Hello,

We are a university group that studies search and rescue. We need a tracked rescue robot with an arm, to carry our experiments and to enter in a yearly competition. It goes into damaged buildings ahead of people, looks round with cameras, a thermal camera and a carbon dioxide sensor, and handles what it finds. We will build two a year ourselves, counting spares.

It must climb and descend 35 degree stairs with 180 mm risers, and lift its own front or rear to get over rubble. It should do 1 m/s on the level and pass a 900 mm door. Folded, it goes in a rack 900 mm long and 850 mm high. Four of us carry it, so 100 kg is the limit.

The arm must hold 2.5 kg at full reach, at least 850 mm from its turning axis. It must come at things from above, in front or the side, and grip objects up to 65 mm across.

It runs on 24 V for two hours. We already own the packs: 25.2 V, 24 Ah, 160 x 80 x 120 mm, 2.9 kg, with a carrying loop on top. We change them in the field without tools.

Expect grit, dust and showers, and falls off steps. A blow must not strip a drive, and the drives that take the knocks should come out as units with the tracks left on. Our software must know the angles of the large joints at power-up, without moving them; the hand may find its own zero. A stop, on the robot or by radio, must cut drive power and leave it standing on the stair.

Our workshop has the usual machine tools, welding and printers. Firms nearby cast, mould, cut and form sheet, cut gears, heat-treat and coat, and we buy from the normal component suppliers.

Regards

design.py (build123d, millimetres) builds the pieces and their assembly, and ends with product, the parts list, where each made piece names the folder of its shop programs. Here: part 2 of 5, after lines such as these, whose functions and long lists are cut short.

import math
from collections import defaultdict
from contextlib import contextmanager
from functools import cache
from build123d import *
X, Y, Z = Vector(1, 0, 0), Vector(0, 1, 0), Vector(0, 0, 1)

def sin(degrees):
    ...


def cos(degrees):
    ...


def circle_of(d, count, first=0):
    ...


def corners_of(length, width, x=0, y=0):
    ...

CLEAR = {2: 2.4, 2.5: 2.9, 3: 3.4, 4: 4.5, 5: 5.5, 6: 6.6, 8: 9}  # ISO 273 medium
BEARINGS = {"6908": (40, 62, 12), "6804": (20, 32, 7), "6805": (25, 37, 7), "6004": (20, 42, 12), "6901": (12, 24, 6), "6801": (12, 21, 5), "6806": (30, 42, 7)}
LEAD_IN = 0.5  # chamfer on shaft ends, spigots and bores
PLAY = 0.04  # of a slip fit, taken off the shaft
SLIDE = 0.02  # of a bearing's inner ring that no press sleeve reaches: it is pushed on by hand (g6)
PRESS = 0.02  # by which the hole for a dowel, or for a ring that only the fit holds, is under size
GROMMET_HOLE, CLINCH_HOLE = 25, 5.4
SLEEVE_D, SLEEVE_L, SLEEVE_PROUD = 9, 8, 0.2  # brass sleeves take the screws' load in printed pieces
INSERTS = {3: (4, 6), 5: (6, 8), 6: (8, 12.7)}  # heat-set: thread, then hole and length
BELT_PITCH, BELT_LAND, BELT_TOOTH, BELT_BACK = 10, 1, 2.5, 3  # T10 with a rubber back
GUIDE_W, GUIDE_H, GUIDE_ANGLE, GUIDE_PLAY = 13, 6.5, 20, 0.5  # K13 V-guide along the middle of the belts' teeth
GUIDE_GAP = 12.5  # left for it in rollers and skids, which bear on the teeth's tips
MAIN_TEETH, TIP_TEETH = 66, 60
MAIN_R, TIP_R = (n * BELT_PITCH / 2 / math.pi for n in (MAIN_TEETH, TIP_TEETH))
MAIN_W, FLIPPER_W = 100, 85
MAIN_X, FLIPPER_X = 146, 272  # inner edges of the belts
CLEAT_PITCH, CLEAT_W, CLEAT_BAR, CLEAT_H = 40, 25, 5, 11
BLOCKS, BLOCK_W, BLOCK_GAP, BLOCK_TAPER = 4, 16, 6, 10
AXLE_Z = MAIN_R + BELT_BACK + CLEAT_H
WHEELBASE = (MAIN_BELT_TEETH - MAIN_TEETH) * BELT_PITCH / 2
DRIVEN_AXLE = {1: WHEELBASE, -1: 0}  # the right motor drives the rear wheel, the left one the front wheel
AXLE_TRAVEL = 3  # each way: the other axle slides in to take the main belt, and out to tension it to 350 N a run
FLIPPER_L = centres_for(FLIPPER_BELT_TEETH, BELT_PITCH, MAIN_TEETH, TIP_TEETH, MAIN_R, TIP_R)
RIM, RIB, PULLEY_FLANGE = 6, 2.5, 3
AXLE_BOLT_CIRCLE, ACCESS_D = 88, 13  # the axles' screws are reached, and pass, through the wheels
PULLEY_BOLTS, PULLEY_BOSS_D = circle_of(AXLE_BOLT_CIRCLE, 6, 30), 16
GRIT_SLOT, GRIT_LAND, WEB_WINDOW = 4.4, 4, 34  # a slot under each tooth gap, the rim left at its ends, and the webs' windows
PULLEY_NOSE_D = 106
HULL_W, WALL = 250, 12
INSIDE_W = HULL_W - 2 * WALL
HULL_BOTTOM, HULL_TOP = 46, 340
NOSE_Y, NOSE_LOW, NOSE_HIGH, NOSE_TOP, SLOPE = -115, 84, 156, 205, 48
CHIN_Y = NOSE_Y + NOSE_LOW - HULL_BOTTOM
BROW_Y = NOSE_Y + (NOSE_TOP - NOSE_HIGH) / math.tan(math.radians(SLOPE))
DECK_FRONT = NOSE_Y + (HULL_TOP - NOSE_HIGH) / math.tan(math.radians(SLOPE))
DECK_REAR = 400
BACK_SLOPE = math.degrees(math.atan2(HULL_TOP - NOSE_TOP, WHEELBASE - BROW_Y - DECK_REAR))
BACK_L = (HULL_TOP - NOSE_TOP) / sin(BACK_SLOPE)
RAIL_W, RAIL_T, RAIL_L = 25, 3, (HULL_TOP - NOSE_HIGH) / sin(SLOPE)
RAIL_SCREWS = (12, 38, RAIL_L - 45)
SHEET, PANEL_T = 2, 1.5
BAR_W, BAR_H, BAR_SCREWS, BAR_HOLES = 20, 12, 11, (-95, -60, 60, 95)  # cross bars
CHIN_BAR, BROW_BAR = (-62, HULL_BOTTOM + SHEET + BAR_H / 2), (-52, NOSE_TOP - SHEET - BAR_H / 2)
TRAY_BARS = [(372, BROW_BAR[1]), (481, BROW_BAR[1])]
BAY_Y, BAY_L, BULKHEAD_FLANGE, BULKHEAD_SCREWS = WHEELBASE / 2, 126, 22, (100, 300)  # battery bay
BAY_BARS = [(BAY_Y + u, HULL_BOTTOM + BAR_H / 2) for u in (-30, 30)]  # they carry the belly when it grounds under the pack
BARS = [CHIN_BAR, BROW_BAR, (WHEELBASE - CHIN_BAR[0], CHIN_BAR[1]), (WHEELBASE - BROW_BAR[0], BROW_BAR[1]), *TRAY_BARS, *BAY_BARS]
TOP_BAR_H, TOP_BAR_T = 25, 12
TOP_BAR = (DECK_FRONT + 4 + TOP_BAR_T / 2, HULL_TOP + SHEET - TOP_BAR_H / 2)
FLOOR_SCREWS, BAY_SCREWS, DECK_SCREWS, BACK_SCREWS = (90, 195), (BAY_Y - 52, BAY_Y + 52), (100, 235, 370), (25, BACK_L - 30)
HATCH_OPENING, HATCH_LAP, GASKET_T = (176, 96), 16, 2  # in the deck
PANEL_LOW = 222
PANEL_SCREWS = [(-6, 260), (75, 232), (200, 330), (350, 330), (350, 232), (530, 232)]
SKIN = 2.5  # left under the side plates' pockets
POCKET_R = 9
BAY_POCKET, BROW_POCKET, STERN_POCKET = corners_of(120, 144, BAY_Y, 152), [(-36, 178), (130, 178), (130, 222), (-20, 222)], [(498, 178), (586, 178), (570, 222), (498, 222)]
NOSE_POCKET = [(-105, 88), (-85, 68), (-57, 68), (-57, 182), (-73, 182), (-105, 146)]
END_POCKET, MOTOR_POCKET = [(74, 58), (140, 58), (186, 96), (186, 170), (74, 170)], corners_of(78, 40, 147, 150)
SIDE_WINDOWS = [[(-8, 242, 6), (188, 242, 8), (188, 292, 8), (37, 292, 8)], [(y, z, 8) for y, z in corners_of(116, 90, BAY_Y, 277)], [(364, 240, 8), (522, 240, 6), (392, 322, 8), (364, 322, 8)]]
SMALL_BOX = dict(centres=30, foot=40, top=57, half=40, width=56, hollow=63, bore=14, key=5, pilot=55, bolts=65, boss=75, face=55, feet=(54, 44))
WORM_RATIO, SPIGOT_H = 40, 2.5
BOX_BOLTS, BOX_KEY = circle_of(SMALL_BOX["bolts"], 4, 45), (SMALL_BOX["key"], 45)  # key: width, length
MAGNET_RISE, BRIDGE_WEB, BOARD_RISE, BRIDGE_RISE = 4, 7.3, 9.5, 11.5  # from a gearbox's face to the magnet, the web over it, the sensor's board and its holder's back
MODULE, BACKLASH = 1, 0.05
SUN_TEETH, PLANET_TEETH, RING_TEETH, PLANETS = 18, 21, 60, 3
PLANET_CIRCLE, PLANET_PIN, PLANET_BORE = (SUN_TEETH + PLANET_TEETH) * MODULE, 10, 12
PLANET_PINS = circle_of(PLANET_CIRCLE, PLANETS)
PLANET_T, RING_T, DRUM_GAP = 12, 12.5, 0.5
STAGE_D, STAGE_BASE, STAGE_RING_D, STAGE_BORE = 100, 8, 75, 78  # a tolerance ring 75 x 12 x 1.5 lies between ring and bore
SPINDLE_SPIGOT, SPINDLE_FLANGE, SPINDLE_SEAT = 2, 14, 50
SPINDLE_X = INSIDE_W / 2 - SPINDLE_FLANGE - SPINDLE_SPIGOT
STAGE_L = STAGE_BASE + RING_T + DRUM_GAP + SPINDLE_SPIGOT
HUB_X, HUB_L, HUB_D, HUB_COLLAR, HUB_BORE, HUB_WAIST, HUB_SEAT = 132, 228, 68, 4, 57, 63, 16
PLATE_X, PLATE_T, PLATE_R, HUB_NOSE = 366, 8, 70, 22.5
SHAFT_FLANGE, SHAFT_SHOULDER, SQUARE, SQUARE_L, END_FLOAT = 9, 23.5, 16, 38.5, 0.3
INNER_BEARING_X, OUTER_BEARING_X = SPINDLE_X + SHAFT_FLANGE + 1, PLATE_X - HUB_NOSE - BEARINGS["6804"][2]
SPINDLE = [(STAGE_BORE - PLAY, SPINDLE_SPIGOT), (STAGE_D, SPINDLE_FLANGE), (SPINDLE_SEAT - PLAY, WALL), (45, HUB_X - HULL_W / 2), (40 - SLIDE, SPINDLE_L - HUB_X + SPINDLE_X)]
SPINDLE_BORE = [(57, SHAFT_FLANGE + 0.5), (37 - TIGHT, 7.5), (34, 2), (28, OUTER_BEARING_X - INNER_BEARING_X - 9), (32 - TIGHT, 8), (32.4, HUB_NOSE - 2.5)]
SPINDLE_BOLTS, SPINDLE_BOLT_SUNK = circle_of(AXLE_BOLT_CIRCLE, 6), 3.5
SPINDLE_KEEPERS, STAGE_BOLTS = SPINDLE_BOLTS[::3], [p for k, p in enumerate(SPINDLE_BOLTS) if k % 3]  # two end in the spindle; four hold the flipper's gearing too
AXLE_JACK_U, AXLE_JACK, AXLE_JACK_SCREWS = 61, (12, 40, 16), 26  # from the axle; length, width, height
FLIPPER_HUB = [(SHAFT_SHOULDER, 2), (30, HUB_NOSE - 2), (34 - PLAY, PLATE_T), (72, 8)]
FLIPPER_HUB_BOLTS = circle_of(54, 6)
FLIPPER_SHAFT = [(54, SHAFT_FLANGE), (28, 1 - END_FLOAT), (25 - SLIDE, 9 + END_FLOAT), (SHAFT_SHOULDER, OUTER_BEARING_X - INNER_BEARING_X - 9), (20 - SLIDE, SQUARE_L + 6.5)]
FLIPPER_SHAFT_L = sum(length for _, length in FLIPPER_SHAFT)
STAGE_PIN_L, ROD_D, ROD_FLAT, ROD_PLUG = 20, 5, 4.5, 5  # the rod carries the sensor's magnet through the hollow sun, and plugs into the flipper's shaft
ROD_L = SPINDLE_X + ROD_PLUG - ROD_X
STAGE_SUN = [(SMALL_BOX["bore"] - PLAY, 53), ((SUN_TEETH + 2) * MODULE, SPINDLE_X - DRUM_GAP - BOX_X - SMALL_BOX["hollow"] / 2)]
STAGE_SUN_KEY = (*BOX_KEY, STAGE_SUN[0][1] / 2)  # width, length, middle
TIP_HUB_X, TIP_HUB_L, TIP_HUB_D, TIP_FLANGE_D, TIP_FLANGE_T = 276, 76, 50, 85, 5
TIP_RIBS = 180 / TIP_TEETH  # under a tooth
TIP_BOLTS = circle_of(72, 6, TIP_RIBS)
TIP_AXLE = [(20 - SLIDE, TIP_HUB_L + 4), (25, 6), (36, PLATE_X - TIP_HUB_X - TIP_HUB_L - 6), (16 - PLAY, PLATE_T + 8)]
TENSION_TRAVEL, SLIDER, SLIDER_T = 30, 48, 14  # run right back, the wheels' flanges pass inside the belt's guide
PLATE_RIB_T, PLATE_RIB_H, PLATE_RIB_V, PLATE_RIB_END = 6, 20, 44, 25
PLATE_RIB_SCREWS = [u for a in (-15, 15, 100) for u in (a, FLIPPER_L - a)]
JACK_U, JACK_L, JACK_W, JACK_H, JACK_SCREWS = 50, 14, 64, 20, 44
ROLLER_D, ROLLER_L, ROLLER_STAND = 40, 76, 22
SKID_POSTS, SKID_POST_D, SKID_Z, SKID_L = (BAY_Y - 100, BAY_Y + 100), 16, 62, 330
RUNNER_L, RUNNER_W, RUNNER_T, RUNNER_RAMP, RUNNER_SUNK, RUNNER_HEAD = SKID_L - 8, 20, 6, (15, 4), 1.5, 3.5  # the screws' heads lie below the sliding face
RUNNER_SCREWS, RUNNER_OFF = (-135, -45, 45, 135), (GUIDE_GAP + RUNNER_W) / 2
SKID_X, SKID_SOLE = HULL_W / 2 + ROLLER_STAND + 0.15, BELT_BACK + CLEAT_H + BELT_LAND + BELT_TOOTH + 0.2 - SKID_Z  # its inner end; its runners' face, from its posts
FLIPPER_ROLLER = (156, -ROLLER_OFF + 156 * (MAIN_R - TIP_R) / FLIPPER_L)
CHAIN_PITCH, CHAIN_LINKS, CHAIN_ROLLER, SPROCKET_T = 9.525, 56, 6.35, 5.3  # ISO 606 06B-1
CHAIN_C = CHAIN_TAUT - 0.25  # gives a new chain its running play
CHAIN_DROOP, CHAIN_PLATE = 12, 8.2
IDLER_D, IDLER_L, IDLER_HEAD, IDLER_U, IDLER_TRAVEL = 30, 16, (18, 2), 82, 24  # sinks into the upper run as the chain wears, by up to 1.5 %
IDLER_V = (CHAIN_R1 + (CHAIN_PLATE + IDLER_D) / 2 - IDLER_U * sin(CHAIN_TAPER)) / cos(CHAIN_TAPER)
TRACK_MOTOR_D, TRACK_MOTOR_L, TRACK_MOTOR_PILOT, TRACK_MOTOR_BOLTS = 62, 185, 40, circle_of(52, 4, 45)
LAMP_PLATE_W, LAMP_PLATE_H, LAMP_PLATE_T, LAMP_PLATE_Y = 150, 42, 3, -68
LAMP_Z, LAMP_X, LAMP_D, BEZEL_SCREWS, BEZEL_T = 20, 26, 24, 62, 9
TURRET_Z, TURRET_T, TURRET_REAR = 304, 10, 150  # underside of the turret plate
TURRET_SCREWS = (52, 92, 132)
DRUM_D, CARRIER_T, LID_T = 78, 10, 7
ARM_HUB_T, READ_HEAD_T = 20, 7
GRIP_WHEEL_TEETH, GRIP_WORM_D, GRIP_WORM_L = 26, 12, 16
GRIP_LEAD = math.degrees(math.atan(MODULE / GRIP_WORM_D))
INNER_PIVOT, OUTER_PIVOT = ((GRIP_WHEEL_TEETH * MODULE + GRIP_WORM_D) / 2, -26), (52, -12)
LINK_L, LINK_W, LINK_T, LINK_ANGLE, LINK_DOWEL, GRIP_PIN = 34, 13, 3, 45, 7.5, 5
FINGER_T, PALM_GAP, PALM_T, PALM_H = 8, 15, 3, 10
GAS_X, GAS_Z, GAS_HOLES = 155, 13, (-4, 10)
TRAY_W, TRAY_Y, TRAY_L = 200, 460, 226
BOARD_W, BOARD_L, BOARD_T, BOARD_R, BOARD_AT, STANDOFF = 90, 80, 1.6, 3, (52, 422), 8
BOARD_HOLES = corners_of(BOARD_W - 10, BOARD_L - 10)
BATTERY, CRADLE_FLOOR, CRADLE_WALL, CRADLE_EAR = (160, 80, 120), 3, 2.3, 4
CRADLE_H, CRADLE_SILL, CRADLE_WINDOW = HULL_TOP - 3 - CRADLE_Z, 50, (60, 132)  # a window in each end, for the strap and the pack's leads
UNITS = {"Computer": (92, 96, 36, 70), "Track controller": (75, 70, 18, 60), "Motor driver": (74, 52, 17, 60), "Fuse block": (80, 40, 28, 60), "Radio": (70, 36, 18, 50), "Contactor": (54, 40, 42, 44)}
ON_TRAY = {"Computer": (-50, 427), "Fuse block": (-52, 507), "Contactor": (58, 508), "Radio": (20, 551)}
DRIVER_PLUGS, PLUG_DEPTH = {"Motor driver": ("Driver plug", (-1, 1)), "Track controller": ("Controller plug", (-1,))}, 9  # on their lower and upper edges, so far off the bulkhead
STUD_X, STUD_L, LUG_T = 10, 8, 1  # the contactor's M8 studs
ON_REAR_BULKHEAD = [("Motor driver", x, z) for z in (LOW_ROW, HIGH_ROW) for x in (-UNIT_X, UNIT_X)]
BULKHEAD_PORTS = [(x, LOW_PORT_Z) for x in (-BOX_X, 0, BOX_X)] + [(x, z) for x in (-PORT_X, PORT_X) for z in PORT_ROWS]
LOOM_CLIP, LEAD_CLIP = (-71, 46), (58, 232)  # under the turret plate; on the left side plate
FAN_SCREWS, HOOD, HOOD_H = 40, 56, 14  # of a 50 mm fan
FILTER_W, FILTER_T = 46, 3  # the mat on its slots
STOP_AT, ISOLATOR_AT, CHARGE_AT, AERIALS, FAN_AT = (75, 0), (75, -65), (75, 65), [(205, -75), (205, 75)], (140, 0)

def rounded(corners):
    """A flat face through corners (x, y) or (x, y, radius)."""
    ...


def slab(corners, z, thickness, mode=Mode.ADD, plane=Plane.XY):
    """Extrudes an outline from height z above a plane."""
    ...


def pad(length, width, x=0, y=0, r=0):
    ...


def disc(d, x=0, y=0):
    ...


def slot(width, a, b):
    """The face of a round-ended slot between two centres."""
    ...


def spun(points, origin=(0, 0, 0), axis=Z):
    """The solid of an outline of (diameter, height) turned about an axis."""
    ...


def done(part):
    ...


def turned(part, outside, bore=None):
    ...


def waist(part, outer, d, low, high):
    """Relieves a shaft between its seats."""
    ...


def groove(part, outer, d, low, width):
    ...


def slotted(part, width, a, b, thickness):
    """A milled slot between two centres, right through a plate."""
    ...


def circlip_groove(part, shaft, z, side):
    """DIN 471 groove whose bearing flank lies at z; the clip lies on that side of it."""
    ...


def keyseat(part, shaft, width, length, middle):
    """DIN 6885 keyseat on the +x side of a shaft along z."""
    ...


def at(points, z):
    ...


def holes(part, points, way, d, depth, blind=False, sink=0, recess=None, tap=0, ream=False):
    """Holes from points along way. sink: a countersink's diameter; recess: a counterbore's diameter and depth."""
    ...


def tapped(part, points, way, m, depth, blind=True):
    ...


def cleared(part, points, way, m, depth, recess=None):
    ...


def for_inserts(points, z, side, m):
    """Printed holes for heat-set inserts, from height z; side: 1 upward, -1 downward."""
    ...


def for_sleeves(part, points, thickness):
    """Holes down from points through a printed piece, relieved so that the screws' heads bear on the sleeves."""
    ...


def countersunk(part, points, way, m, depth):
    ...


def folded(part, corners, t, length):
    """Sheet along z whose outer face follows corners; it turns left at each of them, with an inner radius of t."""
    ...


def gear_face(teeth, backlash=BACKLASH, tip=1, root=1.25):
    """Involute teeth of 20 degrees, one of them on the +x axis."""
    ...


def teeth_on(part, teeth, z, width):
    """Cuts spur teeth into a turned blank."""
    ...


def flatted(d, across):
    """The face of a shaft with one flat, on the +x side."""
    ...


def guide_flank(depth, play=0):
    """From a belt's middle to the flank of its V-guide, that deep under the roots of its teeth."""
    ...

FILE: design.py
def make_grip_wheel():
    """Throated, so that the worm bears along a line; between throat and root its flanks are drawn as plain helices"""
    twist = math.degrees(FINGER_T * math.tan(math.radians(GRIP_LEAD)) / (GRIP_WHEEL_TEETH * MODULE / 2))
    round_worm = lambda r: Solid.make_torus(INNER_PIVOT[0], r, Plane.XY.offset(FINGER_T / 2))
    root = Solid.make_cylinder(GRIP_WHEEL_TEETH * MODULE / 2, FINGER_T) - round_worm(GRIP_WORM_D / 2 + 1.2 * MODULE)
    with BuildPart() as wheel:
        add(Solid.extrude_linear_with_rotation(gear_face(GRIP_WHEEL_TEETH, tip=1.4).rotate(Axis.Z, -twist / 2), (0, 0, 0), (0, 0, FINGER_T), twist))
        add(root)
        add(round_worm(GRIP_WORM_D / 2 - MODULE), mode=Mode.SUBTRACT)
        slab(disc(GRIP_PIN + 0.05), 0, FINGER_T, Mode.SUBTRACT)
        slab(disc(3 - PRESS, *turned_by([(LINK_DOWEL, 0)], LINK_ANGLE + 90)[0]), 0, FINGER_T, Mode.SUBTRACT)
    return wheel.part


# ================================================================ bought: sensors and electrics
def make_angle_sensor():
    with BuildPart() as board:
        slab(pad(20, 20, r=2), 0, 1.6)
        slab(pad(5, 4), 1.6, 1.2)
    return board.part


PLUG_ANGLE = 205


def make_read_head():
    """Fixed half of a ring encoder, on the gearbox's pilot."""
    with BuildPart() as head:
        add(spun([(SMALL_BOX["pilot"] + 0.1, 0), (DRUM_D, 0), (DRUM_D, READ_HEAD_T), (34, READ_HEAD_T), (34, 3), (SMALL_BOX["pilot"] + 0.1, 3)]))
        slab(rounded(pad(5, 16, DRUM_D / 2 - 0.5)).rotate(Axis.Z, PLUG_ANGLE), 0, READ_HEAD_T)  # socket
        cleared(head, at(circle_of(SMALL_BOX["bolts"], 2, 45), READ_HEAD_T), -Z, 6, READ_HEAD_T, (11, 3.5))
    return head.part


def make_encoder_plug():
    with BuildPart() as plug:
        slab(pad(8, 16, r=2), 0, 12)
    return plug.part


PLUG_H = 10
SOCKETS = {"Motor plug": (16, 10, 4), "Track motor plug": (22, 14, 5), "Battery plug": (22, 12, 8), "Driver plug": (55, 11, 5), "Controller plug": (55, 11, 5)}  # length, width, height


def keyed(name, under=0):
    """A socket's outline; one corner is cut off, so that its plug goes on one way only."""
    length, width = SOCKETS[name][0] - under, SOCKETS[name][1] - under
    return [(length / 2, width / 2 - 3), (length / 2 - 3, width / 2), *pad(length, width, r=1)[1:]]


def make_plug(name):
    length, width, height = SOCKETS[name]
    with BuildPart() as plug:
        slab(pad(length + 3, width + 3, r=2.5), 0, PLUG_H)
        chamfer(plug.faces().sort_by(Axis.Z)[-1].edges(), 1)
        slab(keyed(name, 0.06), 0, height, Mode.SUBTRACT)
    return plug.part


def box_ears(size):
    return [(side * (size[0] / 2 + 4), 0) for side in (-1, 1)]


def make_junction_box(size):
    with BuildPart() as box:
        slab(pad(*size[:2], r=3), 0, size[2])
        chamfer(box.faces().sort_by(Axis.Z)[-1].edges(), 1)
        slab(slot(8, *box_ears(size)), 0, 2)
        cleared(box, at(box_ears(size), 0), Z, 3, 2)
    return box.part


def edge_socket(name, edge):
    """On a driver's edge, z pointing out of it."""
    return Plane((0, edge * UNITS[name][1] / 2, PLUG_DEPTH), X, edge * Y)


def make_unit(name):
    length, width, height, holes_apart = UNITS[name]
    with BuildPart() as unit:
        slab(pad(length, width, r=3), 0, height if name in DRIVER_PLUGS else 6)
        if name == "Contactor":
            slab(disc(width - 2), 6, height - 6 - STUD_L)
            for x in (-STUD_X, STUD_X):
                slab(disc(8, x), height - STUD_L, STUD_L)
        else:
            if name in DRIVER_PLUGS:
                piece, edges = DRIVER_PLUGS[name]
                for edge in edges:
                    slab(keyed(piece), 0, SOCKETS[piece][2], plane=edge_socket(name, edge))
            else:
                slab(pad(length - 4, width - 16, r=2), 6, height - 6)
                for y in (-1, 1):  # rows of keyed sockets
                    slab(pad(length - 16, 7, 0, y * (width / 2 - 4.5)), 6, 8)
            for k in range(-2, 3):  # cooling ribs, or the fuses' bays
                slab(pad(length / 12, width - 22, k * length / 6), height - 3, 3, Mode.SUBTRACT)
        tapped(unit, [(x * holes_apart / 2, 0, 0) for x in (-1, 1)], Z, 3, 5.5, False)
    return done(unit)


def make_stud_fuse():
    """A ring lug with a fuse holder on its tail."""
    with BuildPart() as fuse:
        slab(slot(15, (0, 0), (14, 0)), 0, LUG_T)
        slab(pad(22, 16, 23, 0, 2), -3, 12)
        slab(disc(8.4), 0, LUG_T, Mode.SUBTRACT)
    return fuse.part


BATTERY_SOCKET = (55, -24, BATTERY[2])


def make_battery():
    with BuildPart() as battery:
        slab(pad(*BATTERY[:2], r=5), 0, BATTERY[2])
        slab(keyed("Battery plug"), 0, SOCKETS["Battery plug"][2], plane=Plane(BATTERY_SOCKET))
        for length, mode in ((100, Mode.ADD), (96, Mode.SUBTRACT)):  # carrying loop
            rise = BATTERY[2] + length / 2 - 32
            slab([(length / 2, BATTERY[2]), (length / 2 - 8, rise, 8), (8 - length / 2, rise, 8), (-length / 2, BATTERY[2])], -34, 18, mode, Plane.XZ)
    return battery.part


def make_lamp():
    with BuildPart() as lamp:
        add(spun([(0, -22), (LAMP_D - 4, -22), (LAMP_D - 4, -BEZEL_T), (LAMP_D, -BEZEL_T), (LAMP_D, 0), (LAMP_D + 3, 0), (LAMP_D + 3, 1.5), (LAMP_D - 3, 2), (LAMP_D / 2, 4), (0, 4.5)]))
    return lamp.part


def make_camera(size, length):
    with BuildPart() as camera:
        slab(pad(size, size, r=1.5), -length, length)
        add(spun([(0, 0), (0.6 * size, 0), (0.6 * size, 3), (0.45 * size, 3), (0.4 * size, 2), (0, 2.5)]))
    return camera.part


def make_gas_sensor():
    with BuildPart() as sensor:
        slab(pad(24, 38, r=2), 0, 17)
        for y in (-8, -2, 4):  # air slots
            slab(pad(14, 2, 0, y), 16, 1, Mode.SUBTRACT)
        tapped(sensor, [(0, y, 0) for y in GAS_HOLES], Z, 3, 5, False)
    return done(sensor)


def make_panel_part(head, thread, body):
    """A button, switch, socket or aerial that a nut clamps in a panel; head: its outline above the panel."""
    with BuildPart() as part:
        add(spun([(0, -body), (0.9 * thread, -body), (0.9 * thread, -9), (thread, -8), (thread, 0), *head]))
    return part.part


def make_panel_nut(thread):
    with BuildPart() as nut:
        slab(circle_of((thread + 4) / cos(30), 6), 0, 3)
        slab(disc(thread), 0, 3, Mode.SUBTRACT)
    return nut.part


def make_fan():
    with BuildPart() as fan:
        slab(pad(50, 50, r=4), 0, 10)
        slab(Face(Wire.make_circle(23.5), [Wire.make_circle(11)]), 0, 10, Mode.SUBTRACT)
        for angle in (0, 60, 120):
            slab(rounded(pad(48, 5)).rotate(Axis.Z, angle), 2, 6)
        cleared(fan, at(corners_of(FAN_SCREWS, FAN_SCREWS), 10), -Z, 3, 10)
    return done(fan)


def make_standoff():
    with BuildPart() as post:
        slab(circle_of(5.5 / cos(30), 6), 0, STANDOFF)
        tapped(post, [(0, 0, 0)], Z, 3, STANDOFF, False)
    return done(post)


# ================================================================ hull
def by_chain(side, u, v=0):
    """A place on a side plate, u from the driven axle toward its motor and v above that line."""
    return DRIVEN_AXLE[side] - side * (u * cos(CHAIN_DROOP) + v * sin(CHAIN_DROOP)), AXLE_Z - u * sin(CHAIN_DROOP) + v * cos(CHAIN_DROOP)


def idle_axle(side):
    return WHEELBASE - DRIVEN_AXLE[side]


def axle_jack_holes(side):
    return [(idle_axle(side) + side * AXLE_JACK_U, AXLE_Z + v * AXLE_JACK_SCREWS / 2) for v in (-1, 1)]


def side_pockets(side):
    front, rear = (END_POCKET, MOTOR_POCKET)[::side]
    turned_round = [[(WHEELBASE - y, z) for y, z in pocket[::-1]] for pocket in (NOSE_POCKET, rear)]
    return [[(y, z, POCKET_R) for y, z in pocket] for pocket in (NOSE_POCKET, BROW_POCKET, front, BAY_POCKET, STERN_POCKET, *turned_round)]


BAR_ENDS = [(y + u * BAR_SCREWS / 2, z) for y, z in BARS for u in (-1, 1)] + [(TOP_BAR[0], TOP_BAR[1] - 1 + v * BAR_SCREWS / 2) for v in (-1, 1)]
BULKHEAD_NUT_Y = BULKHEAD_FLANGE / 2 + 2
BULKHEAD_ENDS = [(BAY_Y + u * (BAY_L / 2 + BULKHEAD_NUT_Y), z) for u in (-1, 1) for z in BULKHEAD_SCREWS]
TURRET_ENDS = [(y, TURRET_Z + TURRET_T / 2) for y in TURRET_SCREWS]


def side_plate(side):
    """x runs to the rear, y up, z to the right."""
    nose = [(BROW_Y, NOSE_TOP), (NOSE_Y, NOSE_HIGH), (NOSE_Y, NOSE_LOW), (CHIN_Y, HULL_BOTTOM)]
    outline = [(DECK_FRONT, HULL_TOP), *nose[1:], *[(WHEELBASE - y, z) for y, z in nose[::-1]], (DECK_REAR, HULL_TOP)]
    outer, inner, inward = WALL * (side > 0), WALL * (side < 0), -side * Z
    motor, driven, idle = by_chain(side, CHAIN_C), DRIVEN_AXLE[side], idle_axle(side)
    with BuildPart() as plate:
        slab([(y, z, 3) for y, z in outline], 0, WALL)
        for window in SIDE_WINDOWS:
            slab(window, 0, WALL, Mode.SUBTRACT)
        for pocket in side_pockets(side):
            slab(pocket, SKIN * (side < 0), WALL - SKIN, Mode.SUBTRACT)
        for width, (u, v) in [(SPINDLE_SEAT, (0, 0))] + [(CLEAR[6], bolt) for bolt in SPINDLE_BOLTS]:
            slotted(plate, width, (idle + u - AXLE_TRAVEL, AXLE_Z + v), (idle + u + AXLE_TRAVEL, AXLE_Z + v), WALL)
        slotted(plate, CLEAR[6], by_chain(side, IDLER_U, IDLER_V + 2), by_chain(side, IDLER_U, IDLER_V - IDLER_TRAVEL), WALL)
        holes(plate, [(driven, AXLE_Z, inner)], -inward, SPINDLE_SEAT, WALL, sink=SPINDLE_SEAT + 2 * LEAD_IN, ream=True)
        holes(plate, at([motor], inner), -inward, TRACK_MOTOR_PILOT, WALL, sink=TRACK_MOTOR_PILOT + 2 * LEAD_IN, ream=True)
        cleared(plate, at([(y, SKID_Z) for y in SKID_POSTS], inner), -inward, 8, WALL)
        cleared(plate, at([(driven + u, AXLE_Z + v) for u, v in SPINDLE_BOLTS], outer), inward, 6, WALL, (11, SPINDLE_BOLT_SUNK))
        countersunk(plate, at(TURRET_ENDS, outer), inward, 6, WALL)
        countersunk(plate, at(axle_jack_holes(side), outer), inward, 5, WALL)
        holes(plate, at([(motor[0] + u, motor[1] + v) for u, v in TRACK_MOTOR_BOLTS], outer), inward, CLEAR[5], WALL, recess=(10, 3.5))
        countersunk(plate, at(BAR_ENDS + BULKHEAD_ENDS, outer), inward, 4, WALL)
        tapped(plate, at(PANEL_SCREWS, outer), inward, 4, WALL, False)
        if side < 0:
            tapped(plate, at([LEAD_CLIP], outer), inward, 5, WALL, False)
        tapped(plate, [(y, HULL_BOTTOM, WALL / 2) for y in (*FLOOR_SCREWS, *BAY_SCREWS, *[WHEELBASE - y for y in FLOOR_SCREWS])], Y, 4, 8)
        tapped(plate, [(y, HULL_TOP, WALL / 2) for y in DECK_SCREWS], -Y, 4, 8)
        tapped(plate, [(NOSE_Y + s * cos(SLOPE), NOSE_HIGH + s * sin(SLOPE), WALL / 2) for s in RAIL_SCREWS], Vector(sin(SLOPE), -cos(SLOPE)), 5, 9)
        tapped(plate, [(DECK_REAR + s * cos(BACK_SLOPE), HULL_TOP - s * sin(BACK_SLOPE), WALL / 2) for s in BACK_SCREWS], Vector(-sin(BACK_SLOPE), -cos(BACK_SLOPE)), 4, 8)
    return done(plate)


def make_right_side_plate():
    return side_plate(1)


def make_left_side_plate():
    return side_plate(-1)


def make_cross_bar():
    with BuildPart() as bar:
        Box(INSIDE_W, BAR_W, BAR_H)
        for side in (-1, 1):
            tapped(bar, [(side * INSIDE_W / 2, y * BAR_SCREWS / 2, 0) for y in (-1, 1)], -side * X, 4, 10)
        tapped(bar, [(x, 0, BAR_H / 2) for x in BAR_HOLES], -Z, 4, BAR_H, False)
    return done(bar)


def make_axle_jack_block():
    """Inside the side plate; its screw pushes the idle axle's flange outward"""
    length = AXLE_JACK[0]
    with BuildPart() as block:
        Box(*AXLE_JACK, align=(Align.CENTER, Align.CENTER, Align.MIN))
        tapped(block, [(0, v * AXLE_JACK_SCREWS / 2, 0) for v in (-1, 1)], Z, 5, 10)
        tapped(block, [(length / 2, 0, SPINDLE_FLANGE / 2)], -X, 6, length, False)
    return done(block)


def make_top_bar():
    with BuildPart() as bar:
        Box(INSIDE_W, TOP_BAR_T, TOP_BAR_H)
        for side in (-1, 1):
            tapped(bar, [(side * INSIDE_W / 2, 0, z - TOP_BAR[1]) for _, z in BAR_ENDS[-2:]], -side * X, 4, 10)
    return done(bar)


def make_nose():
    """Closes the bow and, turned round, the stern. x runs to the rear, y up."""
    with BuildPart() as nose:
        folded(nose, [(BROW_BAR[0] + BAR_W / 2, NOSE_TOP), (BROW_Y, NOSE_TOP), (NOSE_Y, NOSE_HIGH), (NOSE_Y, NOSE_LOW), (CHIN_Y, HULL_BOTTOM), (CHIN_BAR[0] + BAR_W / 2, HULL_BOTTOM)], SHEET, INSIDE_W - 0.6)
        cleared(nose, [(BROW_BAR[0], NOSE_TOP, x) for x in BAR_HOLES], -Y, 4, SHEET)
        cleared(nose, [(CHIN_BAR[0], HULL_BOTTOM, x) for x in BAR_HOLES[1:3]], Y, 4, SHEET)
    return done(nose)


FLOOR_EDGE_HOLES = [(side * (HULL_W - WALL) / 2, y) for side in (-1, 1) for y in FLOOR_SCREWS]
FLOOR_END_HOLES = [(x, CHIN_BAR[0]) for x in BAR_HOLES[1:3]]
BAY_FLOOR_HOLES = [(side * (HULL_W - WALL) / 2, y) for side in (-1, 1) for y in BAY_SCREWS] + [(x, y) for x in BAR_HOLES[1:3] for y, _ in BAY_BARS]
CRADLE_HOLES = [(x, y - BAY_Y) for x in BAR_HOLES[::3] for y, _ in BAY_BARS]


def make_floor():
    """From the nose to the battery bay; turned round, it serves at the stern."""
    front, rear = CHIN_Y + 3, BAY_Y - BAY_L / 2 - 0.5
    with BuildPart() as floor:
        slab(pad(HULL_W, rear - front, 0, (rear + front) / 2, 3), 0, SHEET)
        cleared(floor, at(FLOOR_EDGE_HOLES + FLOOR_END_HOLES, 0), Z, 4, SHEET)
    return done(floor)


def make_bay_floor():
    """Lies under two cross bars, 15 under the pack"""
    with BuildPart() as floor:
        slab(pad(HULL_W, BAY_L, 0, BAY_Y, 3), 0, SHEET)
        cleared(floor, at(BAY_FLOOR_HOLES, 0), Z, 4, SHEET)
    return done(floor)


def unit_holes(name, x, y):
    return [(x + side * UNITS[name][3] / 2, y) for side in (-1, 1)]


def make_bulkhead():
    """Its face toward the battery lies on y = 0 and its flanges point to +y; z = 0 is half-way up."""
    middle = (HULL_BOTTOM + HULL_TOP) / 2
    with BuildPart() as wall:
        folded(wall, [(-INSIDE_W / 2, BULKHEAD_FLANGE), (-INSIDE_W / 2, 0), (INSIDE_W / 2, 0), (INSIDE_W / 2, BULKHEAD_FLANGE)], SHEET, HULL_TOP - HULL_BOTTOM - 1)
        for side in (-1, 1):
            holes(wall, [(side * INSIDE_W / 2, BULKHEAD_NUT_Y, z - middle) for z in BULKHEAD_SCREWS], -side * X, CLINCH_HOLE, SHEET)
        cleared(wall, [(x, 0, z - middle) for unit in ON_REAR_BULKHEAD for x, z in unit_holes(*unit)], Y, 3, SHEET)
        holes(wall, [(x, 0, z - middle) for x, z in BULKHEAD_PORTS], Y, GROMMET_HOLE, SHEET)
    return done(wall)


def make_rail():
    with BuildPart() as rail:
        slab(pad(RAIL_L, RAIL_W, RAIL_L / 2, 0, 1), 0, RAIL_T)
        cleared(rail, [(s, (RAIL_W - WALL) / 2, 0) for s in RAIL_SCREWS], Z, 5, RAIL_T)
    return done(rail)


def make_side_panel():
    front = DECK_FRONT - (HULL_TOP - PANEL_LOW) / math.tan(math.radians(SLOPE))
    rear = DECK_REAR + (HULL_TOP - PANEL_LOW) / math.tan(math.radians(BACK_SLOPE))
    with BuildPart() as panel:
        slab([(front, PANEL_LOW, 3), (rear, PANEL_LOW, 3), (DECK_REAR, HULL_TOP, 3), (DECK_FRONT, HULL_TOP, 3)], 0, PANEL_T)
        cleared(panel, at(PANEL_SCREWS, 0), Z, 4, PANEL_T)
    return done(panel)


DECK_HOLES = [(side * (HULL_W - WALL) / 2, y) for side in (-1, 1) for y in DECK_SCREWS]
BACK_HOLES = [(s, side * (HULL_W - WALL) / 2) for side in (-1, 1) for s in BACK_SCREWS]
HATCH_HOLES = corners_of(HATCH_OPENING[0] + HATCH_LAP, 64, 0, BAY_Y)
HATCH_OUTLINE, HATCH_WINDOW = pad(*[size + 2 * HATCH_LAP for size in HATCH_OPENING], 0, BAY_Y, 10), pad(*HATCH_OPENING, 0, BAY_Y, 6)


def make_deck():
    """Roofs the battery bay. The cooling air leaves forward, through the bulkheads' ports."""
    front = TOP_BAR[0] + TOP_BAR_T / 2 + 0.5
    with BuildPart() as deck:
        slab(pad(HULL_W, DECK_REAR - 1 - front, 0, (DECK_REAR - 1 + front) / 2, 3), 0, SHEET)
        cleared(deck, at(DECK_HOLES, 0), Z, 4, SHEET)
        slab(HATCH_WINDOW, 0, SHEET, Mode.SUBTRACT)
        holes(deck, at(HATCH_HOLES, 0), Z, CLINCH_HOLE, SHEET)
    return done(deck)


def make_battery_hatch():
    """Four thumb screws free it; the pack is lifted out by its loop, and passes sideways under the folded arm"""
    with BuildPart() as hatch:
        slab(HATCH_OUTLINE, 0, SHEET)
        cleared(hatch, at(HATCH_HOLES, 0), Z, 4, SHEET)
    return done(hatch)


def make_hatch_gasket():
    with BuildPart() as gasket:
        slab(HATCH_OUTLINE, 0, GASKET_T)
        slab(HATCH_WINDOW, 0, GASKET_T, Mode.SUBTRACT)
        cleared(gasket, at(HATCH_HOLES, 0), Z, 4, GASKET_T)
    return done(gasket)


FAN_HOLES = corners_of(FAN_SCREWS, FAN_SCREWS, *FAN_AT)[::2]


def make_rear_panel():
    """x runs down the slope"""
    with BuildPart() as panel:
        slab(pad(BACK_L - 2, HULL_W, BACK_L / 2, 0, 3), 0, SHEET)
        cleared(panel, at(BACK_HOLES, 0), Z, 4, SHEET)
        cleared(panel, at(FAN_HOLES, 0), Z, 3, SHEET)
        holes(panel, at([STOP_AT, ISOLATOR_AT], 0), Z, 22.3, SHEET)  # IEC 60947-5-1 panel holes
        holes(panel, at([CHARGE_AT], 0), Z, 16.3, SHEET)
        holes(panel, at(AERIALS, 0), Z, 6.5, SHEET)  # SMA bulkhead
        for k in range(-2, 3):
            reach = 17 - 3 * k * k
            slab(slot(5, (FAN_AT[0] + 8 * k, FAN_AT[1] - reach), (FAN_AT[0] + 8 * k, FAN_AT[1] + reach)), 0, SHEET, Mode.SUBTRACT)
    return done(panel)


def make_fan_hood():
    """Keeps rain out of the fan's slots; it is open only down the slope"""
    x, y = FAN_AT
    with BuildPart() as hood:
        slab(pad(HOOD + 14, HOOD, x + 7, y, 5), 0, HOOD_H)
        slab(pad(HOOD + 24, HOOD - 4, x + 14, y, 3), 0, HOOD_H - 2, Mode.SUBTRACT)
        for hole in FAN_HOLES:
            slab(disc(8, *hole), 0, HOOD_H)
        cleared(hood, at(FAN_HOLES, 0), Z, 3, HOOD_H)
    return done(hood)


def make_fan_filter():
    """Lies on the fan's slots under the hood, whose screw posts pass two of its corners"""
    with BuildPart() as mat:
        slab(pad(FILTER_W, FILTER_W, *FAN_AT), 0, FILTER_T)
        for hole in FAN_HOLES:
            slab(disc(9, *hole), 0, FILTER_T, Mode.SUBTRACT)
    return mat.part


TRAY_HOLES = [(x, y) for y, _ in TRAY_BARS for x in BAR_HOLES[1:3]]
BOARD_POSTS = [(BOARD_AT[0] + x, BOARD_AT[1] + y) for x, y in BOARD_HOLES]


def make_tray():
    with BuildPart() as tray:
        slab(pad(TRAY_W, TRAY_L, 0, TRAY_Y, 5), 0, SHEET)
        cleared(tray, at(TRAY_HOLES, 0), Z, 4, SHEET)
        cleared(tray, at(BOARD_POSTS + [p for name, place in ON_TRAY.items() for p in unit_holes(name, *place)], 0), Z, 3, SHEET)
    return done(tray)


def make_power_board():
    with BuildPart() as board:
        slab(pad(BOARD_W, BOARD_L, r=BOARD_R), 0, BOARD_T)
        holes(board, at(BOARD_HOLES, 0), Z, 3.2, BOARD_T)
    return done(board)


def make_battery_cradle():
    """Stands on the bay's cross bars and rises to the hatch as a chute, which keeps the pack off the drivers' plugs and leads"""
    length, width, _ = BATTERY
    with BuildPart() as cradle:
        slab(pad(length + 2 * CRADLE_WALL, width + 2 * CRADLE_WALL, r=7), 0, CRADLE_H)
        for x, y in CRADLE_HOLES:
            slab(pad(28, 18, x - math.copysign(6, x), y, 4), 0, CRADLE_EAR)
        slab(pad(length + 0.6, width + 0.6, r=5), CRADLE_FLOOR, CRADLE_H, Mode.SUBTRACT)
        chamfer(cradle.faces().sort_by(Axis.Z)[-1].inner_wires()[0].edges(), 1)
        slab(pad(*CRADLE_WINDOW, 0, CRADLE_SILL + CRADLE_WINDOW[1] / 2, 8), -length, 2 * length, Mode.SUBTRACT, Plane.YZ)
        cleared(cradle, at(CRADLE_HOLES, 0), Z, 4, CRADLE_EAR)
    return done(cradle)


def make_battery_strap():
    """A closed loop round pack and cradle; it passes under the cradle between the cross bars."""
    half, top = BATTERY[0] / 2, CRADLE_FLOOR + BATTERY[2]
    with BuildPart() as strap:
        for t, mode in ((1.5, Mode.ADD), (0, Mode.SUBTRACT)):
            right = [(half + CRADLE_WALL + t, -t, t), (half + CRADLE_WALL + t, CRADLE_SILL), (half + t, top + t, t)]
            slab(right + [(-x, *rest) for x, *rest in right[::-1]], -12.5, 25, mode, Plane.XZ)
    return strap.part

def make_lamp_plate():
    """x runs to the rear from its front face, y up from its foot."""
    with BuildPart() as plate:
        folded(plate, [(0, LAMP_PLATE_H), (0, 0), (26, 0)], LAMP_PLATE_T, LAMP_PLATE_W)
        cleared(plate, [(BROW_BAR[0] - LAMP_PLATE_Y, 0, x) for x in BAR_HOLES[1:3]], Y, 4, LAMP_PLATE_T)
        holes(plate, [(0, LAMP_Z, x) for x in (-LAMP_X, LAMP_X)], X, LAMP_D - 3, LAMP_PLATE_T)
        holes(plate, [(0, LAMP_Z, 0)], X, 8, LAMP_PLATE_T)
        cleared(plate, [(0, LAMP_Z, x) for x in (-BEZEL_SCREWS, BEZEL_SCREWS)], X, 5, LAMP_PLATE_T)
    return done(plate)


def make_lamp_bezel():
    with BuildPart() as bezel:
        slab([(BEZEL_SCREWS + 11, -10, 9), (BEZEL_SCREWS + 11, 10, 9), (LAMP_X + 10, 18, 20), (-LAMP_X - 10, 18, 20), (-BEZEL_SCREWS - 11, 10, 9), (-BEZEL_SCREWS - 11, -10, 9), (-LAMP_X - 10, -18, 20), (LAMP_X + 10, -18, 20)], 0, BEZEL_T)
        holes(bezel, at([(-LAMP_X, 0), (LAMP_X, 0)], BEZEL_T), -Z, LAMP_D + 0.2, BEZEL_T)
        slab(pad(12.2, 12.2, r=1), 0, BEZEL_T, Mode.SUBTRACT)
        cleared(bezel, at([(-BEZEL_SCREWS, 0), (BEZEL_SCREWS, 0)], BEZEL_T), -Z, 5, BEZEL_T, (15, 3))
    return done(bezel)


# ================================================================ axles and tracks
def make_spindle():
    """Passes through the side plate from inside. The wheel turns on it, the flipper's shaft in it."""
    with BuildPart() as spindle:
        turned(spindle, SPINDLE, SPINDLE_BORE)
        waist(spindle, 40, 38, HUB_X + 16 - SPINDLE_X, HUB_X + HUB_L - 16 - SPINDLE_X)
        circlip_groove(spindle, 40, HUB_X + HUB_L - SPINDLE_X, 1)
        cleared(spindle, at(STAGE_BOLTS, SPINDLE_SPIGOT), Z, 6, SPINDLE_FLANGE)
        tapped(spindle, at(SPINDLE_KEEPERS, SPINDLE_SPIGOT), Z, 6, SPINDLE_FLANGE, False)
    return done(spindle)


def make_stage_housing():
    """Between a flipper's gearbox and its spindle; the ring gear stands still in it, and the planets carry the flipper's shaft round."""
    with BuildPart() as housing:
        turned(housing, [(STAGE_D, STAGE_L)], [(SMALL_BOX["pilot"] + PLAY, 3), (26, 1), (21, STAGE_BASE - 4), (STAGE_BORE, STAGE_L - STAGE_BASE)])
        cleared(housing, at(BOX_BOLTS, STAGE_BASE), -Z, 6, STAGE_BASE, (11, 4))
        tapped(housing, at(STAGE_BOLTS, STAGE_L), -Z, 6, 17)
    return done(housing)


def make_stage_ring():
    """Only the tolerance ring holds it, so that a blow on the flipper turns it and spares the teeth."""
    with BuildPart() as ring:
        turned(ring, [(STAGE_RING_D, RING_T)], (RING_TEETH - 2) * MODULE)
        slab(ring_teeth(), 0, RING_T, Mode.SUBTRACT)
    return done(ring)


def hollow_sun(steps):
    with BuildPart() as sun:
        turned(sun, steps, ROD_D + 0.5)
        keyseat(sun, SMALL_BOX["bore"], *STAGE_SUN_KEY)
        teeth_on(sun, SUN_TEETH, steps[0][1], steps[1][1])
    return done(sun)


def make_stage_sun():
    """Floats in the gearbox's hollow shaft, between its end and the flipper shaft's flange."""
    return hollow_sun(STAGE_SUN)


def make_sensor_rod():
    """Its flat plugs into the flipper's shaft, and the sensor's bridge keeps it there; it comes out with the gearbox"""
    with BuildPart() as rod:
        turned(rod, [(ROD_D, ROD_L)])
        slab(pad(ROD_D, ROD_D, ROD_FLAT), ROD_L - ROD_PLUG - 2, ROD_PLUG + 2, Mode.SUBTRACT)
    return done(rod)


MAIN_END = MAIN_X + MAIN_W / 2  # the two pulleys of a wheel meet under the main belt's guide


def make_wheel_hub():
    _, seat, width = BEARINGS["6908"]
    with BuildPart() as hub:
        turned(hub, [(HUB_D, MAIN_END - HUB_X), (HUB_D + 4, HUB_COLLAR), (HUB_D, HUB_X + HUB_L - MAIN_END - HUB_COLLAR)], [(seat - PRESS, width), (HUB_BORE, HUB_L - 2 * width), (seat - PRESS, width)])
        for low, high in ((SPROCKET_T, MAIN_END - HUB_X), (MAIN_END + HUB_COLLAR - HUB_X, HUB_L)):  # each pulley sits on the ends of its half
            waist(hub, HUB_D, HUB_WAIST, low + HUB_SEAT, high - HUB_SEAT)
    return done(hub)


def rim_bore(teeth):
    return teeth * BELT_PITCH / math.pi - 2 * (BELT_LAND + 0.05 + RIM)


def half_rim(teeth, width):
    """One half of a T10 rim, upward from the belt's middle, with a flank of the guide's groove and a flange; a tooth gap lies on +x.
    Grit is pressed out through the slots."""
    r, inner, edge = teeth * BELT_PITCH / 2 / math.pi, rim_bore(teeth) / 2, width / 2 + 0.5
    land, floor, slots = inner + RIM, r - BELT_LAND - BELT_TOOTH - 0.4, guide_flank(0, GUIDE_PLAY) + GRIT_LAND
    gap = [(land, -3.2), (floor, -2), (floor, 2), (land, 3.2)]
    with BuildPart() as rim:
        slab([(rho * cos(a), rho * sin(a)) for k in range(teeth) for rho, u in gap for a in [k * 360 / teeth + math.degrees(u / r)]], 0, edge)
        slab(disc(2 * r + 4), edge, PULLEY_FLANGE - 0.5)
        add(spun([(0, 0), (2 * land + 2, 0), (2 * land + 2, guide_flank(-1, GUIDE_PLAY)), (2 * inner, guide_flank(RIM, GUIDE_PLAY)), (2 * inner, width), (0, width)]), mode=Mode.SUBTRACT)
        with BuildSketch(Plane.XY.offset(slots)):
            with PolarLocations(land - RIM / 2, teeth):
                Rectangle(RIM + 1, GRIT_SLOT)
        extrude(amount=edge - GRIT_LAND - slots, mode=Mode.SUBTRACT)
    return rim.part


def toothed_rim(teeth, z, width, halves=(-1, 1)):
    """Under a belt that lies from z upward, or under one half of it."""
    half = half_rim(teeth, width)
    add([half.moved(Location(Plane((0, 0, z + width / 2), X, side * Z))) for side in halves])


def spokes(teeth, z, width, hub_d, first_rib, halves=(-1, 1)):
    """A web under the middle of each half of a rim carries the torque, and six ribs keep it flat."""
    bore, mouth, middle = rim_bore(teeth), guide_flank(0, GUIDE_PLAY), z + width / 2
    windows = [Wire.make_circle(WEB_WINDOW / 2, Plane((x, y, 0))) for x, y in circle_of(bore - WEB_WINDOW - 16, 6, first_rib + 30)]
    for side in halves:
        slab(Face(Wire.make_circle(bore / 2 + 0.5), windows), middle + side * (mouth + width / 2) / 2 - RIB / 2, RIB)
    low, high = (middle + (side * width / 2 if side in halves else -side * mouth) for side in (-1, 1))
    ribs = [Pos(0, 0, low) * rounded(pad((bore - hub_d) / 2 + 1, RIB, (bore + hub_d) / 4)).rotate(Axis.Z, first_rib + 60 * k) for k in range(6)]
    extrude(ribs, high - low, Z)
    if len(halves) > 1:  # the floor of the guide's groove
        floor, toe = bore + 2 * (RIM - GUIDE_H - 1), guide_flank(RIM - 1, GUIDE_PLAY)
        slab(Face(Wire.make_circle(bore / 2 + 0.5), [Wire.make_circle(floor / 2 - RIB)]), middle - mouth - 1, 2 * mouth + 2)
        slab(Face(Wire.make_circle(bore / 2 + 1), [Wire.make_circle(floor / 2)]), middle - toe, 2 * toe, Mode.SUBTRACT)


def make_main_pulley():
    """Carries the inner half of the main belt, which slides on until its guide meets the rim."""
    nose, end = HUB_X + SPROCKET_T - MAIN_X, MAIN_END - MAIN_X
    with BuildPart() as pulley:
        spokes(MAIN_TEETH, 0, MAIN_W, HUB_D + 6, 30, [-1])
        slab(disc(HUB_D + 6), nose, end - nose)
        for z in (nose, end - 4):
            slab(disc(PULLEY_NOSE_D), z, 4)
        for x, y in PULLEY_BOLTS:
            slab(disc(PULLEY_BOSS_D, x, y), nose, end - nose)
        slab(disc(HUB_D + 0.2), nose, end - nose, Mode.SUBTRACT)
        holes(pulley, at(SPINDLE_BOLTS, nose), Z, ACCESS_D, end - nose)
        for_inserts(PULLEY_BOLTS, nose, 1, 6)
        for_inserts(PULLEY_BOLTS, end, -1, 6)
        toothed_rim(MAIN_TEETH, 0, MAIN_W, [-1])
    return done(pulley)


def make_flipper_pulley():
    """Carries the flipper's belt, and the outer half of the main belt, into which it slides."""
    nose, end = MAIN_END - FLIPPER_X, FLIPPER_W + PULLEY_FLANGE
    with BuildPart() as pulley:
        slab(disc(HUB_D + 6), nose, end - nose)
        spokes(MAIN_TEETH, MAIN_X - FLIPPER_X, MAIN_W, HUB_D + 6, 15, [1])
        spokes(MAIN_TEETH, 0, FLIPPER_W, HUB_D + 6, 15)
        slab(disc(PULLEY_NOSE_D), nose, SLEEVE_L)
        slab(disc(HUB_D + 0.2), nose, end - nose, Mode.SUBTRACT)
        slab(disc(HUB_D + 4.4), nose, HUB_COLLAR, Mode.SUBTRACT)
        holes(pulley, at(SPINDLE_BOLTS, nose), Z, ACCESS_D, end - nose)
        holes(pulley, at(PULLEY_BOLTS, end), -Z, 12, end - nose - SLEEVE_L)  # the screws and their driver pass the webs
        for_sleeves(pulley, at(PULLEY_BOLTS, nose + SLEEVE_L), SLEEVE_L)
        toothed_rim(MAIN_TEETH, MAIN_X - FLIPPER_X, MAIN_W, [1])
        toothed_rim(MAIN_TEETH, 0, FLIPPER_W)
    return done(pulley)


def make_tip_wheel():
    """Closed toward the hull by a dished disc inside a rounded bead. Its sleeve sits on both ends of the hub, which takes the
    belt's pull; the screws, in brass inserts, only hold it along the axle."""
    face, outer, rim, recess = TIP_HUB_X + 1 - FLIPPER_X, TIP_R + 2, rim_bore(TIP_TEETH) / 2, TIP_FLANGE_D / 2 + 0.2
    seat, end = TIP_HUB_X + TIP_FLANGE_T - FLIPPER_X, TIP_HUB_X + TIP_HUB_L - FLIPPER_X
    with BuildPart() as wheel:
        slab(disc(TIP_HUB_D + 6), seat, end - seat)
        spokes(TIP_TEETH, 0, FLIPPER_W, TIP_HUB_D + 6, TIP_RIBS)
        add(spun([(0, -1), (2 * outer - 70, -1), (100, face + 2), (2 * recess + 3, seat + 1), (0, seat + 1)]), mode=Mode.SUBTRACT)
        with BuildSketch(Plane.XZ):
            with BuildLine():
                ThreePointArc((outer, -PULLEY_FLANGE), (outer - 16, -10), (outer - 32, -PULLEY_FLANGE))
                Polyline((outer - 32, -PULLEY_FLANGE), (outer - 35, -PULLEY_FLANGE), (50, face), (recess, face), (recess, seat), (TIP_HUB_D / 2, seat), (TIP_HUB_D / 2, seat + 3), (recess + 3, seat + 3), (51, face + 3), (outer - 30, -1.5))
                ThreePointArc((outer - 30, -1.5), (outer - 18, -6.5), (rim + 1, -PULLEY_FLANGE - 1))
                Polyline((rim + 1, -PULLEY_FLANGE - 1), (rim + 1, -PULLEY_FLANGE), (outer, -PULLEY_FLANGE))
            make_face()
        revolve(axis=Axis.Z)
        for x, y in TIP_BOLTS:
            slab(disc(2 * INSERTS[5][0] + 1, x, y), seat, INSERTS[5][1] + 6)
        slab(disc(TIP_HUB_D + 0.2), seat, end - seat, Mode.SUBTRACT)
        for_inserts(TIP_BOLTS, seat, 1, 5)
        toothed_rim(TIP_TEETH, 0, FLIPPER_W)
    return done(wheel)


def make_tip_hub():
    _, seat, width = BEARINGS["6004"]
    with BuildPart() as hub:
        turned(hub, [(TIP_FLANGE_D, TIP_FLANGE_T), (TIP_HUB_D, TIP_HUB_L - TIP_FLANGE_T)], [(seat - PRESS, width), (38, TIP_HUB_L - 2 * width), (seat - PRESS, width)])
        waist(hub, TIP_HUB_D, 44, TIP_FLANGE_T + HUB_SEAT, TIP_HUB_L - width)
        cleared(hub, at(TIP_BOLTS, 0), Z, 5, TIP_FLANGE_T)
    return done(hub)


def make_tip_axle():
    with BuildPart() as axle:
        turned(axle, TIP_AXLE)
        circlip_groove(axle, 20, 4, -1)
        tapped(axle, [(0, 0, sum(length for _, length in TIP_AXLE))], -Z, 8, 16)
    return done(axle)


ROD_SOCKET = flatted(ROD_D + SLIDE, ROD_FLAT + SLIDE)


def make_flipper_shaft():
    """Its flange is the planets' carrier; a square on its other end drives the flipper."""
    with BuildPart() as shaft:
        turned(shaft, FLIPPER_SHAFT)
        waist(shaft, SHAFT_SHOULDER, 17, SHAFT_FLANGE + 14, OUTER_BEARING_X - SPINDLE_X - 5)
        slab(Face(Wire.make_circle(SQUARE), [Wire.make_rect(SQUARE - PLAY, SQUARE - PLAY)]), FLIPPER_SHAFT_L - SQUARE_L, SQUARE_L, Mode.SUBTRACT)
        holes(shaft, at(PLANET_PINS, 0), Z, PLANET_PIN - PRESS, SHAFT_FLANGE, ream=True)
        holes(shaft, [(0, 0, 0)], Z, 4, ROD_PLUG + 3, blind=True)
        slab(ROD_SOCKET, 0, ROD_PLUG, Mode.SUBTRACT)
        tapped(shaft, [(0, 0, FLIPPER_SHAFT_L)], -Z, 6, 16)
    return done(shaft)


def hub_square():
    """With its corners cut off, just outside the shaft's."""
    return rounded([p for k in range(4) for p in turned_by([(SQUARE / 2, -6.4), (SQUARE / 2, 6.4)], 90 * k)])


def make_flipper_hub():
    """The end screw draws its nose against the bearing's inner ring, and that against the shaft's shoulder."""
    length = sum(step[1] for step in FLIPPER_HUB)
    with BuildPart() as hub:
        turned(hub, FLIPPER_HUB, SQUARE - 0.2)
        slab(hub_square(), 0, length, Mode.SUBTRACT)
        cleared(hub, at(FLIPPER_HUB_BOLTS, length), -Z, 6, FLIPPER_HUB[-1][1])
    return done(hub)


JACK_HOLES = [(FLIPPER_L + JACK_U, y * JACK_SCREWS / 2) for y in (-1, 1)]
PLATE_RIB_HOLES = [(u, y * PLATE_RIB_V) for y in (-1, 1) for u in PLATE_RIB_SCREWS]


def make_flipper_plate():
    """Symmetric about its length, so that it serves on both sides."""
    u, v = FLIPPER_ROLLER
    with BuildPart() as plate:
        slab(slot(2 * PLATE_R, (0, 0), (FLIPPER_L, 0)), 0, PLATE_T)
        for y in (-1, 1):  # an ear for a roller; either run can be the ground run
            slab([(u - 55, y * (PLATE_R - 10)), (u + 55, y * (PLATE_R - 10)), (u, y * (24 - v), 16)], 0, PLATE_T)
        for x in (92, 200):  # windows
            slab(pad(96, 72, x, 0, 20), 0, PLATE_T, Mode.SUBTRACT)
        holes(plate, [(-AXLE_BOLT_CIRCLE / 2, 0, PLATE_T)], -Z, 10, PLATE_T)  # for a hex key; the flipper is turned to each of the axle's screws
        slab(slot(16.4, (FLIPPER_L - TENSION_TRAVEL, 0), (FLIPPER_L + TENSION_TRAVEL / 4, 0)), 0, PLATE_T, Mode.SUBTRACT)
        holes(plate, [(0, 0, PLATE_T)], -Z, 34, PLATE_T, sink=34 + 2 * LEAD_IN, ream=True)
        tapped(plate, at(FLIPPER_HUB_BOLTS, PLATE_T), -Z, 6, PLATE_T, False)
        tapped(plate, at(JACK_HOLES, PLATE_T), -Z, 5, PLATE_T, False)
        cleared(plate, at([(u, v), (u, -v)], PLATE_T), -Z, 8, PLATE_T)
        cleared(plate, at(PLATE_RIB_HOLES, PLATE_T), -Z, 4, PLATE_T)
    return done(plate)


def make_flipper_rib():
    """Two stand on edge on the plate's outer face, so that the belt's pull doesn't toe the tip wheel in."""
    first, last = -PLATE_RIB_END, FLIPPER_L + PLATE_RIB_END
    with BuildPart() as rib:
        slab([(first, 0), (last, 0), (last, 13, 3), (last - 60, PLATE_RIB_H, 20), (first + 60, PLATE_RIB_H, 20), (first, 13, 3)], 0, PLATE_RIB_T)
        tapped(rib, [(u, 0, PLATE_RIB_T / 2) for u in PLATE_RIB_SCREWS], Y, 4, 9)
    return done(rib)


def make_slider():
    """Clamps the tip axle in its slot; the jack screw draws it forward."""
    with BuildPart() as slider:
        slab(pad(SLIDER, SLIDER, r=3), 0, SLIDER_T)
        holes(slider, [(0, 0, 0)], Z, CLEAR[8], SLIDER_T, recess=(16, 8.5), ream=True)
        tapped(slider, [(SLIDER / 2, 0, SLIDER_T / 2)], -X, 6, 11)
    return done(slider)


def make_jack_block():
    with BuildPart() as block:
        Box(JACK_L, JACK_W, JACK_H, align=(Align.CENTER, Align.CENTER, Align.MIN))
        cleared(block, [(0, y, JACK_H) for _, y in JACK_HOLES], -Z, 5, JACK_H, (10, 5))
        cleared(block, [(JACK_L / 2, 0, SLIDER_T / 2)], -X, 6, JACK_L)
    return done(block)


ROLLER_CLIP_Z = ROLLER_STAND + ROLLER_L + 0.3


def stub_axle(d):
    with BuildPart() as axle:
        turned(axle, [(d + 8, ROLLER_STAND), (d, ROLLER_L + 4)])
        circlip_groove(axle, d, ROLLER_CLIP_Z, 1)
        tapped(axle, [(0, 0, 0)], Z, 8, 14)
    return done(axle)


def make_roller_axle():
    return stub_axle(12)


def make_skid_post():
    return stub_axle(SKID_POST_D)


def make_chain_idler():
    """Runs on the edges of the chain's plates"""
    head, sunk = IDLER_HEAD
    with BuildPart() as idler:
        turned(idler, [(IDLER_D, IDLER_L)], [(12.2, IDLER_L - sunk - 0.2), (head + 0.5, sunk + 0.2)])
    return done(idler)


def make_idler_stud():
    length = IDLER_L + 0.2
    with BuildPart() as stud:
        turned(stud, [(12, length - IDLER_HEAD[1]), IDLER_HEAD])
        tapped(stud, [(0, 0, 0)], Z, 6, length, False)
    return done(stud)


def make_roller():
    with BuildPart() as roller:
        turned(roller, [(ROLLER_D, ROLLER_L)], 12.2)
        groove(roller, ROLLER_D, ROLLER_D - 2 * (GUIDE_H + 1 - BELT_TOOTH), PLATE_X - ROLLER_STAND - 0.15 - FLIPPER_X - (FLIPPER_W + GUIDE_GAP) / 2, GUIDE_GAP)
    return done(roller)


def make_skid():
    """Holds two runners on the ground run of a main belt, so that a stair's edge can't push it in"""
    middle, half, reach = MAIN_END - SKID_X, RUNNER_OFF + RUNNER_W / 2, SKID_POSTS[1] - BAY_Y + 15
    bed = Plane((0, SKID_SOLE + RUNNER_T, middle), X, Y)
    with BuildPart() as skid:
        slab(pad(SKID_L, 2 * half + 8, r=4), -RUNNER_SUNK, RUNNER_SUNK + 4, plane=bed)
        for side in (-1, 1):
            slab([(4 - SKID_L / 2, bed.origin.Y + 3), (SKID_L / 2 - 4, bed.origin.Y + 3), (reach, 14, 10), (-reach, 14, 10)], middle + side * RUNNER_OFF - 2, 4)
        for u, v in [(u, side * RUNNER_OFF) for side in (-1, 1) for u in RUNNER_SCREWS]:
            slab(disc(10, u, v), 0, INSERTS[3][1] + 6, plane=bed)
            slab(disc(INSERTS[3][0], u, v), 0, INSERTS[3][1] + 3, Mode.SUBTRACT, bed)
        for y in SKID_POSTS:
            slab(disc(SKID_POST_D + 10, y - BAY_Y), 0, ROLLER_L)
            slab(pad(4, -bed.origin.Y - 2, y - BAY_Y, bed.origin.Y / 2 + 1), middle - half, 2 * half - 2)
        slab(pad(RUNNER_L + 0.3, 2 * half + 0.3), -RUNNER_SUNK, RUNNER_SUNK, Mode.SUBTRACT, bed)  # its rim takes the runners' drag and side load
        slab(pad(SKID_L, GUIDE_GAP), -RUNNER_SUNK, RUNNER_SUNK, Mode.SUBTRACT, bed)
        holes(skid, at([(y - BAY_Y, 0) for y in SKID_POSTS], 0), Z, SKID_POST_D + 0.15, ROLLER_L)
    return done(skid)


def make_runner():
    """A wear strip on the tips of the belt's teeth; the guide runs between two of them. y points up from its sliding face"""
    half, (run, rise) = RUNNER_L / 2, RUNNER_RAMP
    with BuildPart() as runner:
        slab([(run - half, 0), (half - run, 0), (half, rise), (half, RUNNER_T), (-half, RUNNER_T), (-half, rise)], -RUNNER_W / 2, RUNNER_W)
        cleared(runner, [(u, 0, 0) for u in RUNNER_SCREWS], Y, 3, RUNNER_T, (6.5, RUNNER_HEAD))
    return done(runner)


def cleat(width):
    """A tread bar with four blocks, z outward. It is bonded over its whole foot and bends with the belt; it is drawn flat"""
    step = width / BLOCKS
    with BuildPart() as bar:
        slab([(-CLEAT_W / 2, 0), (CLEAT_W / 2, 0), (CLEAT_W / 2 - 0.5, CLEAT_BAR), (0.5 - CLEAT_W / 2, CLEAT_BAR)], -width / 2, width, plane=Plane.XZ)
        with BuildSketch(Plane.XY.offset(CLEAT_BAR)):
            with GridLocations(0, step, 1, BLOCKS):
                Rectangle(BLOCK_W + 2, step - BLOCK_GAP + 2)
        extrude(amount=CLEAT_H - CLEAT_BAR, taper=BLOCK_TAPER)
    return done(bar)


def make_main_cleat():
    return cleat(MAIN_W)


def make_flipper_cleat():
    return cleat(FLIPPER_W)


def make_sensor_bridge():
    """Holds the angle sensor over the magnet on a gearbox's shaft, with a web 1 thick between them"""
    span, pilot = SMALL_BOX["bolts"] / 2, SMALL_BOX["pilot"]
    with BuildPart() as bridge:
        slab(slot(15, (-span, 0), (span, 0)), 0, BRIDGE_RISE)
        slab(pad(26, 26, r=3), BRIDGE_WEB, BRIDGE_RISE - BRIDGE_WEB)
        slab(disc(pilot + 0.4), 0, SPIGOT_H + 0.5, Mode.SUBTRACT)
        slab(pad(pilot + 4, 5), 0, SPIGOT_H + 0.5, Mode.SUBTRACT)  # leaves no skin beside the sleeves
        slab(pad(pilot - 10, 16), 0, BRIDGE_WEB, Mode.SUBTRACT)
        slab(pad(7, 7, r=1), BRIDGE_WEB + 1, BRIDGE_RISE, Mode.SUBTRACT)
        slab(pad(20.3, 20.3, r=1), BOARD_RISE, BRIDGE_RISE, Mode.SUBTRACT)
        slab(pad(5, 8, 0, -12), BRIDGE_WEB + 1.2, BRIDGE_RISE, Mode.SUBTRACT)  # for the lead
        for_sleeves(bridge, at([(-span, 0), (span, 0)], BRIDGE_RISE), BRIDGE_RISE)
    return done(bridge)
